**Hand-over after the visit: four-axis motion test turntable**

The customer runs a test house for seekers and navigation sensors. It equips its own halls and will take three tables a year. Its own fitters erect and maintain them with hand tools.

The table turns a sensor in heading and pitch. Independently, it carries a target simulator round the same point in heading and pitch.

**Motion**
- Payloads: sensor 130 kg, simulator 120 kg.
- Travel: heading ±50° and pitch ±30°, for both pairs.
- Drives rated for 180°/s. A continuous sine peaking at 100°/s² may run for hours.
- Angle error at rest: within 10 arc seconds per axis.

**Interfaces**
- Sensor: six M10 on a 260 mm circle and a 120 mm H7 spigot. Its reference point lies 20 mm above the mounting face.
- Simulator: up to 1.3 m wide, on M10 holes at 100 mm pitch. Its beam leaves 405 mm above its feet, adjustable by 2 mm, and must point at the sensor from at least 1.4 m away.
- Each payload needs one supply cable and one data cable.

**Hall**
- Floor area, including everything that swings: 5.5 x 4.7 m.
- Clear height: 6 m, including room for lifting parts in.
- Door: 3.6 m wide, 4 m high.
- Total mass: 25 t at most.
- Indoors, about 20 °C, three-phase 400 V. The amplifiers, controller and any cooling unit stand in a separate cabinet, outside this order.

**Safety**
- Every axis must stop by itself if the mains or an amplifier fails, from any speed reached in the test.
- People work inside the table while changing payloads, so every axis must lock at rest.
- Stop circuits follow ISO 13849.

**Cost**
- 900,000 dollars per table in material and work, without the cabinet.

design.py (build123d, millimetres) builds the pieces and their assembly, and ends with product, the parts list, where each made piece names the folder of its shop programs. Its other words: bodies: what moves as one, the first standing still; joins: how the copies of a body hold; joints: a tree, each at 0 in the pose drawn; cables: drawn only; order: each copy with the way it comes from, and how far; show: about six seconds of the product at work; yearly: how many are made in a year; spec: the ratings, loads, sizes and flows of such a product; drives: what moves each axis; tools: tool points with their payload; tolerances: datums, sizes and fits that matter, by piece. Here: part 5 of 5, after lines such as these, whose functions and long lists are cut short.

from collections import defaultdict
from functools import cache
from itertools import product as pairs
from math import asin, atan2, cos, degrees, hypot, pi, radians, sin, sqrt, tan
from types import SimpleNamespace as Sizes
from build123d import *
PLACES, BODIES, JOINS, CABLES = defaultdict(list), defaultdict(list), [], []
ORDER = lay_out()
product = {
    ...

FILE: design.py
    # Supply, all from the control cabinet, which holds the main switch, a fuse for each rail, the five amplifiers, the controller and the stop button:
    #   400 V three-phase from each amplifier, through its own power socket and cable: inner heading 25 A peak (4 x 4 mm2), inner pitch 10 A (4 x 1.5 mm2),
    #     outer heading 125 A (4 x 16 mm2), outer pitch 2 x 30 A (4 x 4 mm2 each). Thermistors use a pair in the motor cable; the inner heading's has a lead of its own.
    #   48 V, 12 A brake rail, with a fuse for each brake: 4 x 1.5 A and 5 A for the outer heading. Each coil has a pair of 1.5 mm2 of its own in the trunk cable (3 % lost
    #     at most) and passes its board from J1 to J6. Two monitored contactors in series break both its poles, the varistor in the brake lets the field fall fast, and the
    #     brake's release switch (J6) reports back, so that one that stays open or shut stops the machine.
    #   24 V, 2.5 A control rail: trunk socket, trunk cable, J1 of the five junction boards, 0.3 A each behind the board's fuse; it feeds the safety switches (J4, J5).
    #   5 V, 0.5 A from each board's converter: the two read heads (J2, J3), whose clock and data return by the trunk cable to the amplifier's encoder inputs.
    #   Payload: a supply cable (left, 8 A) and a data cable (right) each to the cradle's cheeks and to the target posts. Every circuit's socket is coded differently.
    #   Earth: 16 mm2 to the stud on each column. Each motor and payload cable has an earth core to the link that it ends on, so no bearing lies in an earth path.
    #   Stop chain, two channels: the stop button, the fence's gate, the parking switches on the columns, and on each board in series the safety switches at both ends of
    #     the travel (J4, J5), the arm's limit switch (J7) and the parking plunger's switch (J8); a plug that has no switch is bridged. Whenever the chain opens, an amplifier
    #     trips or the mains fail, the amplifiers' torque is cut, the brakes drop and contactors short the windings through resistors. No drive is enabled with a plunger in.
    #   Water at 20 C from the cabinet's chiller, with a flow switch in the enable circuit: 12 l/min up the left column, through the outer heading's jacket and down the right
    #     one, and 4 l/min to each outer pitch jacket and back. The hoses are the blue ones among the cables.
    # Plugs and the ties that hold the cables inside the links aren't drawn.
    "cables": CABLES,
    "order": ORDER,
    "show": [
        {"move": {"outer heading": 35, "outer pitch": -22, "inner heading": 30, "inner pitch": -18}, "seconds": 1.5},
        {"move": {"outer heading": 0, "outer pitch": 20, "inner heading": 5, "inner pitch": 24}, "seconds": 1.4},
        {"move": {"outer heading": -38, "outer pitch": -12, "inner heading": -42, "inner pitch": -15}, "seconds": 1.6},
        {"move": {"outer heading": 0, "outer pitch": 0, "inner heading": 0, "inner pitch": 0}, "seconds": 1.5},
    ],
    "spec": {"size": [4950, None, 5119], "grams": 22_000_000, "volts": 400},
}
